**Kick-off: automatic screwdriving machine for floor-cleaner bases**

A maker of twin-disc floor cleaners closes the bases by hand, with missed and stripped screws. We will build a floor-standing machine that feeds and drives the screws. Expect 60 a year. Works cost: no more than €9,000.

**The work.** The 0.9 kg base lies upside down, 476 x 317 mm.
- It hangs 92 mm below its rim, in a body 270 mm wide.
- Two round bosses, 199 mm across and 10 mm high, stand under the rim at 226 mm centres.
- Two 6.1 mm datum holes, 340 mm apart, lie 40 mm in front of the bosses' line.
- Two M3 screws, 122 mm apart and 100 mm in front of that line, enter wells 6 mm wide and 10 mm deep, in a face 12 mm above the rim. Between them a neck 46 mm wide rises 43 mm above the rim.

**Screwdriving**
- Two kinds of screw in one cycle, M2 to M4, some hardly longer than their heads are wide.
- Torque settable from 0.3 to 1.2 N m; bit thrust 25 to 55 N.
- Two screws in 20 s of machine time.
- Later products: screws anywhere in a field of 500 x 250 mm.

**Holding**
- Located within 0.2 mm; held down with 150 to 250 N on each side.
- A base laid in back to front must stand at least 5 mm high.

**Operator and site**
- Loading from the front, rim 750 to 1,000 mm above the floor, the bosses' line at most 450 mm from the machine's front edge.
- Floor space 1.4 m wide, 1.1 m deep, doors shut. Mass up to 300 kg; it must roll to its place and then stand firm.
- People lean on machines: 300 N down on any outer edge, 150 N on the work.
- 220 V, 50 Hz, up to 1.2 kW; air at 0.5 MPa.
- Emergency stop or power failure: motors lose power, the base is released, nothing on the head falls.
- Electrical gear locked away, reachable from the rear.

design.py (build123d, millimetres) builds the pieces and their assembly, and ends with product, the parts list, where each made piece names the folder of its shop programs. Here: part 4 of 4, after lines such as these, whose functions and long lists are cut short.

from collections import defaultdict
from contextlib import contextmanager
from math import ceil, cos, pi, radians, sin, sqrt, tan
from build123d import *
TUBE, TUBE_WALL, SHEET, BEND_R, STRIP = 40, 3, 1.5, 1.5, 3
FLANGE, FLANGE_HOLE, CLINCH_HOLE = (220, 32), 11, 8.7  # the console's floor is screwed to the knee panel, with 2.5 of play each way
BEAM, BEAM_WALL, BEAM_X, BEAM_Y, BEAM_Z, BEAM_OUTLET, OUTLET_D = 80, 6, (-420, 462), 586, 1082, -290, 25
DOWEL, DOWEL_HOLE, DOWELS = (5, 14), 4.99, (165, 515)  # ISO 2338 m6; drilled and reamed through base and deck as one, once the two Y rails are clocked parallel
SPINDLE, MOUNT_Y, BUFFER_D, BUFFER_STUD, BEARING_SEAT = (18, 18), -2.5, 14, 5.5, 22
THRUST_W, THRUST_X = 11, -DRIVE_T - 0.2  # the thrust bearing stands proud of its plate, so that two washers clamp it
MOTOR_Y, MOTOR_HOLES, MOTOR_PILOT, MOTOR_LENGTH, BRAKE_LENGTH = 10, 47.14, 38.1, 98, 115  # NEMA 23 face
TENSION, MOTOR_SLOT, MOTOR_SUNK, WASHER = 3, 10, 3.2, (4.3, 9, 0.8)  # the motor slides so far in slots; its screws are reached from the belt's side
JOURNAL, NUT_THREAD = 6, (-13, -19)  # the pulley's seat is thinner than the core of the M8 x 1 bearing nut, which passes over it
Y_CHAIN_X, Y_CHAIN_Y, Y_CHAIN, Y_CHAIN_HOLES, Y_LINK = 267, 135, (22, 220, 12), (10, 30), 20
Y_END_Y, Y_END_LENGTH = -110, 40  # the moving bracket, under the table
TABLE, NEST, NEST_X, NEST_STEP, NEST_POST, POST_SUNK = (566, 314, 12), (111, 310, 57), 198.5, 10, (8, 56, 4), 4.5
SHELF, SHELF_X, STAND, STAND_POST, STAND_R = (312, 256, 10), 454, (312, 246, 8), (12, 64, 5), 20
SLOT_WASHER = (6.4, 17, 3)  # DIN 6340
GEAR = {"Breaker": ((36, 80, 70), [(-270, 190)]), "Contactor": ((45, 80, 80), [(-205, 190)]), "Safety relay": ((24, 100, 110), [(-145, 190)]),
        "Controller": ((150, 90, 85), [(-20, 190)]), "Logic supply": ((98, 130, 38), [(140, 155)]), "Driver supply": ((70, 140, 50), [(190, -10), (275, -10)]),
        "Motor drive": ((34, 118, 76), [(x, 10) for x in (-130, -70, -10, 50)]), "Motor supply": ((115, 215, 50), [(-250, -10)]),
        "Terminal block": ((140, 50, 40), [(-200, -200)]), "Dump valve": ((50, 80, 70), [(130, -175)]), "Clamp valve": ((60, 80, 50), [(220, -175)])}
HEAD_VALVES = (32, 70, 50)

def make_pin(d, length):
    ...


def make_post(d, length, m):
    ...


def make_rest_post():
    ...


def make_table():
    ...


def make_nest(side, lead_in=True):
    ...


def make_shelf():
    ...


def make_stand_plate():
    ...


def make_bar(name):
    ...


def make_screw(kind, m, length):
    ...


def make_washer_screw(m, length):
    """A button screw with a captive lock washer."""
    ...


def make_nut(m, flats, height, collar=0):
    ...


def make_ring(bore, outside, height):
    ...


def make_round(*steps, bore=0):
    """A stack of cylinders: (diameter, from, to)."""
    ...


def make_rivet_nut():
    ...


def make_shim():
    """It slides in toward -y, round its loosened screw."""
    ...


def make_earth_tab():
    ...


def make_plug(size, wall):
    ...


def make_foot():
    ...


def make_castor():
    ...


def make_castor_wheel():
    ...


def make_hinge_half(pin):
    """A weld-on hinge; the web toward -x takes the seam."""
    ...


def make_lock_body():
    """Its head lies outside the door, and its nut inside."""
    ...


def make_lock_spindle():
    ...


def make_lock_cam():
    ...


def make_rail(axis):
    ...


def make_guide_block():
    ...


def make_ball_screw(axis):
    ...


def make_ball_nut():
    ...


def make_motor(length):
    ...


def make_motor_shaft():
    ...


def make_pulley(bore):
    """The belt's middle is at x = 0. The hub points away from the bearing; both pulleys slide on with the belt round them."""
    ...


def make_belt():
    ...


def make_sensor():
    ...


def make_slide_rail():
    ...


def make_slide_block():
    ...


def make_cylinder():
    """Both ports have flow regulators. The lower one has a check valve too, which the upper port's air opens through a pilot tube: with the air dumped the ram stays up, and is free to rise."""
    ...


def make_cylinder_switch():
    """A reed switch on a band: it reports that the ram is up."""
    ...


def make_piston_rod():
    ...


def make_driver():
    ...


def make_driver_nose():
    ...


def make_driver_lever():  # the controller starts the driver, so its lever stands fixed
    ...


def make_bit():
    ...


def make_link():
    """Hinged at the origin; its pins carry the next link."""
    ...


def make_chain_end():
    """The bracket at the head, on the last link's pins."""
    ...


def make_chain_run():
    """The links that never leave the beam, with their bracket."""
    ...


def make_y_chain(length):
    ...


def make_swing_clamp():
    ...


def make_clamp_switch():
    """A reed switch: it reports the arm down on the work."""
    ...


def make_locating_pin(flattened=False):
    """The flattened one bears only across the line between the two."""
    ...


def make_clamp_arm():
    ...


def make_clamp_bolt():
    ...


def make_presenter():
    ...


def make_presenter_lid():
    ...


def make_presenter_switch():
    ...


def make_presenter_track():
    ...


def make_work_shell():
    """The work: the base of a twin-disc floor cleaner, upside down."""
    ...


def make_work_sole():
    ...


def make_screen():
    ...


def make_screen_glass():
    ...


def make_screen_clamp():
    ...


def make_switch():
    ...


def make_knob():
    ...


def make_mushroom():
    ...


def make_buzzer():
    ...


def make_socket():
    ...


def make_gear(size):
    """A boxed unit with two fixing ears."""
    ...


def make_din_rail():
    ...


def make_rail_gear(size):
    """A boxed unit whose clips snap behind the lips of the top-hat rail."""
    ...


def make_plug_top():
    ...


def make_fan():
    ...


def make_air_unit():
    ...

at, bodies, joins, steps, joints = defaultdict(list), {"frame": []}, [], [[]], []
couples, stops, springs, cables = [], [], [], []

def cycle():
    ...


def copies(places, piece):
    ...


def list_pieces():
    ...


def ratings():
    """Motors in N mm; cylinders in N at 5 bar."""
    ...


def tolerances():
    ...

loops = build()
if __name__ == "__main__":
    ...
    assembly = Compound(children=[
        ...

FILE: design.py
        *copies(at["Table"], make_table()),  # Table
        *copies(at["Nest post"], make_post(*NEST_POST)),  # Nest post
        *copies(at["Rest post"], make_rest_post()),  # Rest post
        *copies(at["Left nest"], make_nest(-1)),  # Left nest
        *copies(at["Right nest"], make_nest(1)),  # Right nest
        *copies(at["Shelf"], make_shelf()),  # Shelf
        *copies(at["Stand post"], make_post(*STAND_POST)),  # Stand post
        *copies(at["Stand plate"], make_stand_plate()),  # Stand plate
        *copies(at["Side bar"], make_bar("Side bar")),  # Side bar
        *copies(at["Clamp bar"], make_bar("Clamp bar")),  # Clamp bar
        *copies(at["End bar"], make_bar("End bar")),  # End bar
        *copies(at["Tube plug"], make_plug(TUBE, TUBE_WALL)),  # Tube plug
        *copies(at["Beam plug"], make_plug(BEAM, BEAM_WALL)),  # Beam plug
        *copies(at["Foot"], make_foot()),  # Foot
        *copies(at["Foot sole"], make_round((90, 0, 8))),  # Foot sole
        *copies(at["Foot nut"], make_nut(16, 24, 14.8)),  # Foot nut
        *copies(at["Hinge pin"], make_hinge_half(True)),  # Hinge pin
        *copies(at["Hinge socket"], make_hinge_half(False)),  # Hinge socket
        *copies(at["Lock body"], make_lock_body()),  # Lock body
        *copies(at["Lock spindle"], make_lock_spindle()),  # Lock spindle
        *copies(at["Lock nut"], make_nut(22, 27, 5)),  # Lock nut
        *copies(at["Lock cam"], make_lock_cam()),  # Lock cam
        *copies(at["Castor"], make_castor()),  # Castor

        *copies(at["Castor wheel"], make_castor_wheel()),  # Castor wheel
        *copies(at["Rivet nut"], make_rivet_nut()),  # Rivet nut

        *copies(at["Deck shim"], make_shim()),  # Deck shim
        *copies(at["Clinch nut"], make_round((CLINCH_HOLE, -0.9, 0), (11, 0, 4), bore=6)),  # Clinch nut
        *copies(at["Dowel"], make_pin(*DOWEL)),  # Dowel
        *copies(at["Earth tab"], make_earth_tab()),  # Earth tab
        *copies(at["Top-hat rail"], make_din_rail()),  # Top-hat rail
        *copies(at["Breaker"], make_rail_gear(GEAR["Breaker"][0])),  # Breaker
        *copies(at["Contactor"], make_rail_gear(GEAR["Contactor"][0])),  # Contactor
        *copies(at["Safety relay"], make_rail_gear(GEAR["Safety relay"][0])),  # Safety relay
        *copies(at["Controller"], make_rail_gear(GEAR["Controller"][0])),  # Controller
        *copies(at["Terminal block"], make_rail_gear(GEAR["Terminal block"][0])),  # Terminal block
        *copies(at["Logic supply"], make_gear(GEAR["Logic supply"][0])),  # Logic supply
        *copies(at["Driver supply"], make_gear(GEAR["Driver supply"][0])),  # Driver supply
        *copies(at["Motor drive"], make_gear(GEAR["Motor drive"][0])),  # Motor drive
        *copies(at["Motor supply"], make_gear(GEAR["Motor supply"][0])),  # Motor supply
        *copies(at["Dump valve"], make_gear(GEAR["Dump valve"][0])),  # Dump valve
        *copies(at["Clamp valve"], make_gear(GEAR["Clamp valve"][0])),  # Clamp valve
        *copies(at["Head valves"], make_gear(HEAD_VALVES)),  # Head valves
        *copies(at["Fan"], make_fan()),  # Fan
        *copies(at["Air unit"], make_air_unit()),  # Air unit
        *copies(at["Mains gland"], make_round((20, -10, 0), (27, 0, 5), (23, 5, 24), bore=9)),  # Mains gland
        *copies(at["Gland nut"], make_nut(20, 26, 5)),  # Gland nut
        *copies(at["Mains plug"], make_plug_top()),  # Mains plug
        *copies(at["Small grommet"], make_round((12, -6, 0), (17, 0, 2), bore=9)),  # Small grommet
        *copies(at["Beam grommet"], make_round((OUTLET_D, -BEAM_WALL, 0), (31, 0, 2), bore=21)),  # Beam grommet
        *copies(at["Grommet"], make_round((30, -12, 0), (37, 0, 2), bore=26)),  # Grommet
        *copies(at["Touchscreen"], make_screen()),  # Touchscreen
        *copies(at["Screen glass"], make_screen_glass()),  # Screen glass
        *copies(at["Screen clamp"], make_screen_clamp()),  # Screen clamp
        *copies(at["Start switch"], make_switch()),  # Start switch
        *copies(at["Pause switch"], make_switch()),  # Pause switch
        *copies(at["Redrive switch"], make_switch()),  # Redrive switch
        *copies(at["Emergency stop switch"], make_switch()),  # Emergency stop switch
        *copies(at["Selector switch"], make_switch()),  # Selector switch
        *copies(at["Start button"], make_round((22, 6, 12))),  # Start button
        *copies(at["Pause button"], make_round((22, 6, 12))),  # Pause button
        *copies(at["Redrive button"], make_round((22, 6, 12))),  # Redrive button
        *copies(at["Emergency stop button"], make_mushroom()),  # Emergency stop button
        *copies(at["Selector knob"], make_knob()),  # Selector knob
        *copies(at["Buzzer"], make_buzzer()),  # Buzzer
        *copies(at["Blanking plug"], make_round((22, -14, 0), (26, 0, 1))),  # Blanking plug
        *copies(at["Switch nut"], make_ring(22, 29, 5)),  # Switch nut
        *copies(at["Earthing socket"], make_socket()),  # Earthing socket
        *copies(at["X rail"], make_rail("X")),  # X rail
        *copies(at["Y rail"], make_rail("Y")),  # Y rail
        *copies(at["Z rail"], make_rail("Z")),  # Z rail
        *copies(at["Guide block"], make_guide_block()),  # Guide block
        *copies(at["X ball screw"], make_ball_screw("X")),  # X ball screw
        *copies(at["Y ball screw"], make_ball_screw("Y")),  # Y ball screw
        *copies(at["Z ball screw"], make_ball_screw("Z")),  # Z ball screw
        *copies(at["X ball nut"], make_ball_nut()),  # X ball nut
        *copies(at["Y ball nut"], make_ball_nut()),  # Y ball nut
        *copies(at["Z ball nut"], make_ball_nut()),  # Z ball nut
        *copies(at["Bearing outer ring"], make_ring(13, 22, 7)),  # Bearing outer ring
        *copies(at["Bearing inner ring"], make_ring(8, 12.5, 7)),  # Bearing inner ring
        *copies(at["Thrust bearing outer ring"], make_ring(13.5, 22, THRUST_W)),  # Thrust bearing outer ring
        *copies(at["Thrust bearing inner ring"], make_ring(8, 13.2, THRUST_W)),  # Thrust bearing inner ring
        *copies(at["Thin nut with thread lock M8"], make_nut(8, 13, 4)),  # Thin nut with thread lock M8
        *copies(at["Socket nut"], make_nut(8, 13, 4)),  # Socket nut
        *copies(at["Motor"], make_motor(MOTOR_LENGTH)),  # Motor
        *copies(at["Motor shaft"], make_motor_shaft()),  # Motor shaft
        *copies(at["Brake motor"], make_motor(BRAKE_LENGTH)),  # Brake motor
        *copies(at["Brake motor shaft"], make_motor_shaft()),  # Brake motor shaft
        *copies(at["Pulley"], make_pulley(8)),  # Pulley
        *copies(at["Screw pulley"], make_pulley(JOURNAL)),  # Screw pulley
        *copies(at["Belt"], make_belt()),  # Belt
        *copies(at["Buffer"], make_round((5, -BUFFER_STUD, 0), (BUFFER_D, 0, 18))),  # Buffer
        *copies(at["Home sensor"], make_sensor()),  # Home sensor
        *copies(at["Slide rail"], make_slide_rail()),  # Slide rail
        *copies(at["Slide block"], make_slide_block()),  # Slide block
        *copies(at["Cylinder"], make_cylinder()),  # Cylinder
        *copies(at["Cylinder switch"], make_cylinder_switch()),  # Cylinder switch
        *copies(at["Piston rod"], make_piston_rod()),  # Piston rod
        *copies(at["Cylinder nut"], make_nut(16, 22, 5)),  # Cylinder nut
        *copies(at["Jam nut"], make_nut(6, 10, 3)),  # Jam nut
        *copies(at["Rod nut"], make_nut(6, 10, 5.2, 1.8)),  # Rod nut
        *copies(at["Nozzle nut"], make_nut(10, 16, 5)),  # Nozzle nut
        *copies(at["Hose fitting"], make_round((5, -4, 0), (10, 0, 16), bore=3)),  # Hose fitting
        *copies(at["Driver"], make_driver()),  # Driver
        *copies(at["Driver nose"], make_driver_nose()),  # Driver nose
        *copies(at["Driver lever"], make_driver_lever()),  # Driver lever
        *copies(at["Bit"], make_bit()),  # Bit
        *copies(at["Chain run"], make_chain_run()),  # Chain run
        *copies(at["Chain link"], make_link()),  # Chain link
        *copies(at["Chain end"], make_chain_end()),  # Chain end
        *copies(at["Y chain"], make_y_chain(Y_CHAIN[1])),  # Y chain
        *copies(at["Y chain end"], make_y_chain(Y_END_LENGTH)),  # Y chain end
        *copies(at["Swing clamp"], make_swing_clamp()),  # Swing clamp
        *copies(at["Clamp rod"], make_round((12, 40, 88))),  # Clamp rod
        *copies(at["Clamp arm"], make_clamp_arm()),  # Clamp arm
        *copies(at["Clamp bolt"], make_clamp_bolt()),  # Clamp bolt
        *copies(at["Clamp switch"], make_clamp_switch()),  # Clamp switch
        *copies(at["Round pin"], make_locating_pin()),  # Round pin
        *copies(at["Flattened pin"], make_locating_pin(flattened=True)),  # Flattened pin
        *copies(at["Presenter"], make_presenter()),  # Presenter
        *copies(at["Presenter lid"], make_presenter_lid()),  # Presenter lid
        *copies(at["Presenter switch"], make_presenter_switch()),  # Presenter switch
        *copies(at["Presenter track"], make_presenter_track()),  # Presenter track
        *copies(at["Work shell"], make_work_shell()),  # Work shell
        *copies(at["Work sole"], make_work_sole()),  # Work sole
        *copies(at["Work hub cap"], make_round((30, 0, 5))),  # Work hub cap
        *copies(at["Washer M4"], make_ring(*WASHER)),  # Washer M4
        *copies(at["Large washer M4"], make_ring(4.3, 12, 1)),  # Large washer M4
        *copies(at["Slot washer M6"], make_ring(*SLOT_WASHER)),  # Slot washer M6
        *copies(at["Earth stud with lock washer M6x20"], make_washer_screw(6, 20)),  # Earth stud with lock washer M6x20
        *copies(at["Lock-washer screw M4x8"], make_washer_screw(4, 8)),  # Lock-washer screw M4x8
        *copies(at["Lock-washer screw M6x12"], make_washer_screw(6, 12)),  # Lock-washer screw M6x12
        *copies(at["Button screw M3x8"], make_screw("Button", 3, 8)),  # Button screw M3x8
        *copies(at["Button screw M3x20"], make_screw("Button", 3, 20)),  # Button screw M3x20
        *copies(at["Button screw with thread lock M4x8"], make_screw("Button", 4, 8)),  # Button screw with thread lock M4x8
        *copies(at["Button screw with thread lock M4x10"], make_screw("Button", 4, 10)),  # Button screw with thread lock M4x10
        *copies(at["Button screw M4x10"], make_screw("Button", 4, 10)),  # Button screw M4x10
        *copies(at["Button screw M4x12"], make_screw("Button", 4, 12)),  # Button screw M4x12
        *copies(at["Button screw M4x20"], make_screw("Button", 4, 20)),  # Button screw M4x20
        *copies(at["Button screw M5x12"], make_screw("Button", 5, 12)),  # Button screw M5x12
        *copies(at["Button screw M5x16"], make_screw("Button", 5, 16)),  # Button screw M5x16
        *copies(at["Button screw with thread lock M6x16"], make_screw("Button", 6, 16)),  # Button screw with thread lock M6x16
        *copies(at["Button screw M6x30"], make_screw("Button", 6, 30)),  # Button screw M6x30
        *copies(at["Cap screw with thread lock M3x8"], make_screw("Cap", 3, 8)),  # Cap screw with thread lock M3x8
        *copies(at["Cap screw M3x10"], make_screw("Cap", 3, 10)),  # Cap screw M3x10
        *copies(at["Cap screw M3x16"], make_screw("Cap", 3, 16)),  # Cap screw M3x16
        *copies(at["Cap screw M4x12"], make_screw("Cap", 4, 12)),  # Cap screw M4x12
        *copies(at["Cap screw M4x16"], make_screw("Cap", 4, 16)),  # Cap screw M4x16
        *copies(at["Cap screw M4x20"], make_screw("Cap", 4, 20)),  # Cap screw M4x20
        *copies(at["Cap screw M4x25"], make_screw("Cap", 4, 25)),  # Cap screw M4x25
        *copies(at["Cap screw M4x30"], make_screw("Cap", 4, 30)),  # Cap screw M4x30
        *copies(at["Cap screw with thread lock M5x16"], make_screw("Cap", 5, 16)),  # Cap screw with thread lock M5x16
        *copies(at["Cap screw M5x20"], make_screw("Cap", 5, 20)),  # Cap screw M5x20
        *copies(at["Cap screw M6x20"], make_screw("Cap", 6, 20)),  # Cap screw M6x20
        *copies(at["Cap screw M6x25"], make_screw("Cap", 6, 25)),  # Cap screw M6x25
        *copies(at["Cap screw M8x20"], make_screw("Cap", 8, 20)),  # Cap screw M8x20
        *copies(at["Set screw with thread lock M4x5"], make_screw("Set", 4, 5)),  # Set screw with thread lock M4x5
        *copies(at["Set screw with thread lock M4x6"], make_screw("Set", 4, 6)),  # Set screw with thread lock M4x6
        *copies(at["Set screw with thread lock M5x5"], make_screw("Set", 5, 5)),  # Set screw with thread lock M5x5
        *copies(at["Set screw with thread lock M5x12"], make_screw("Set", 5, 12)),  # Set screw with thread lock M5x12
    ])
    product = {"name": "Automatic screwdriving machine", "yearly": 60, "pieces": list_pieces(), "bodies": bodies, "joins": joins, "joints": joints, "stops": stops,
               "loops": loops, "couples": couples, "springs": springs, "cables": cables, "order": steps[0], "show": cycle(), "spec": ratings(),
               "tolerances": tolerances(), "carries": [{"on": ["Left nest-1", "Right nest-1"], "newtons": 150}]}
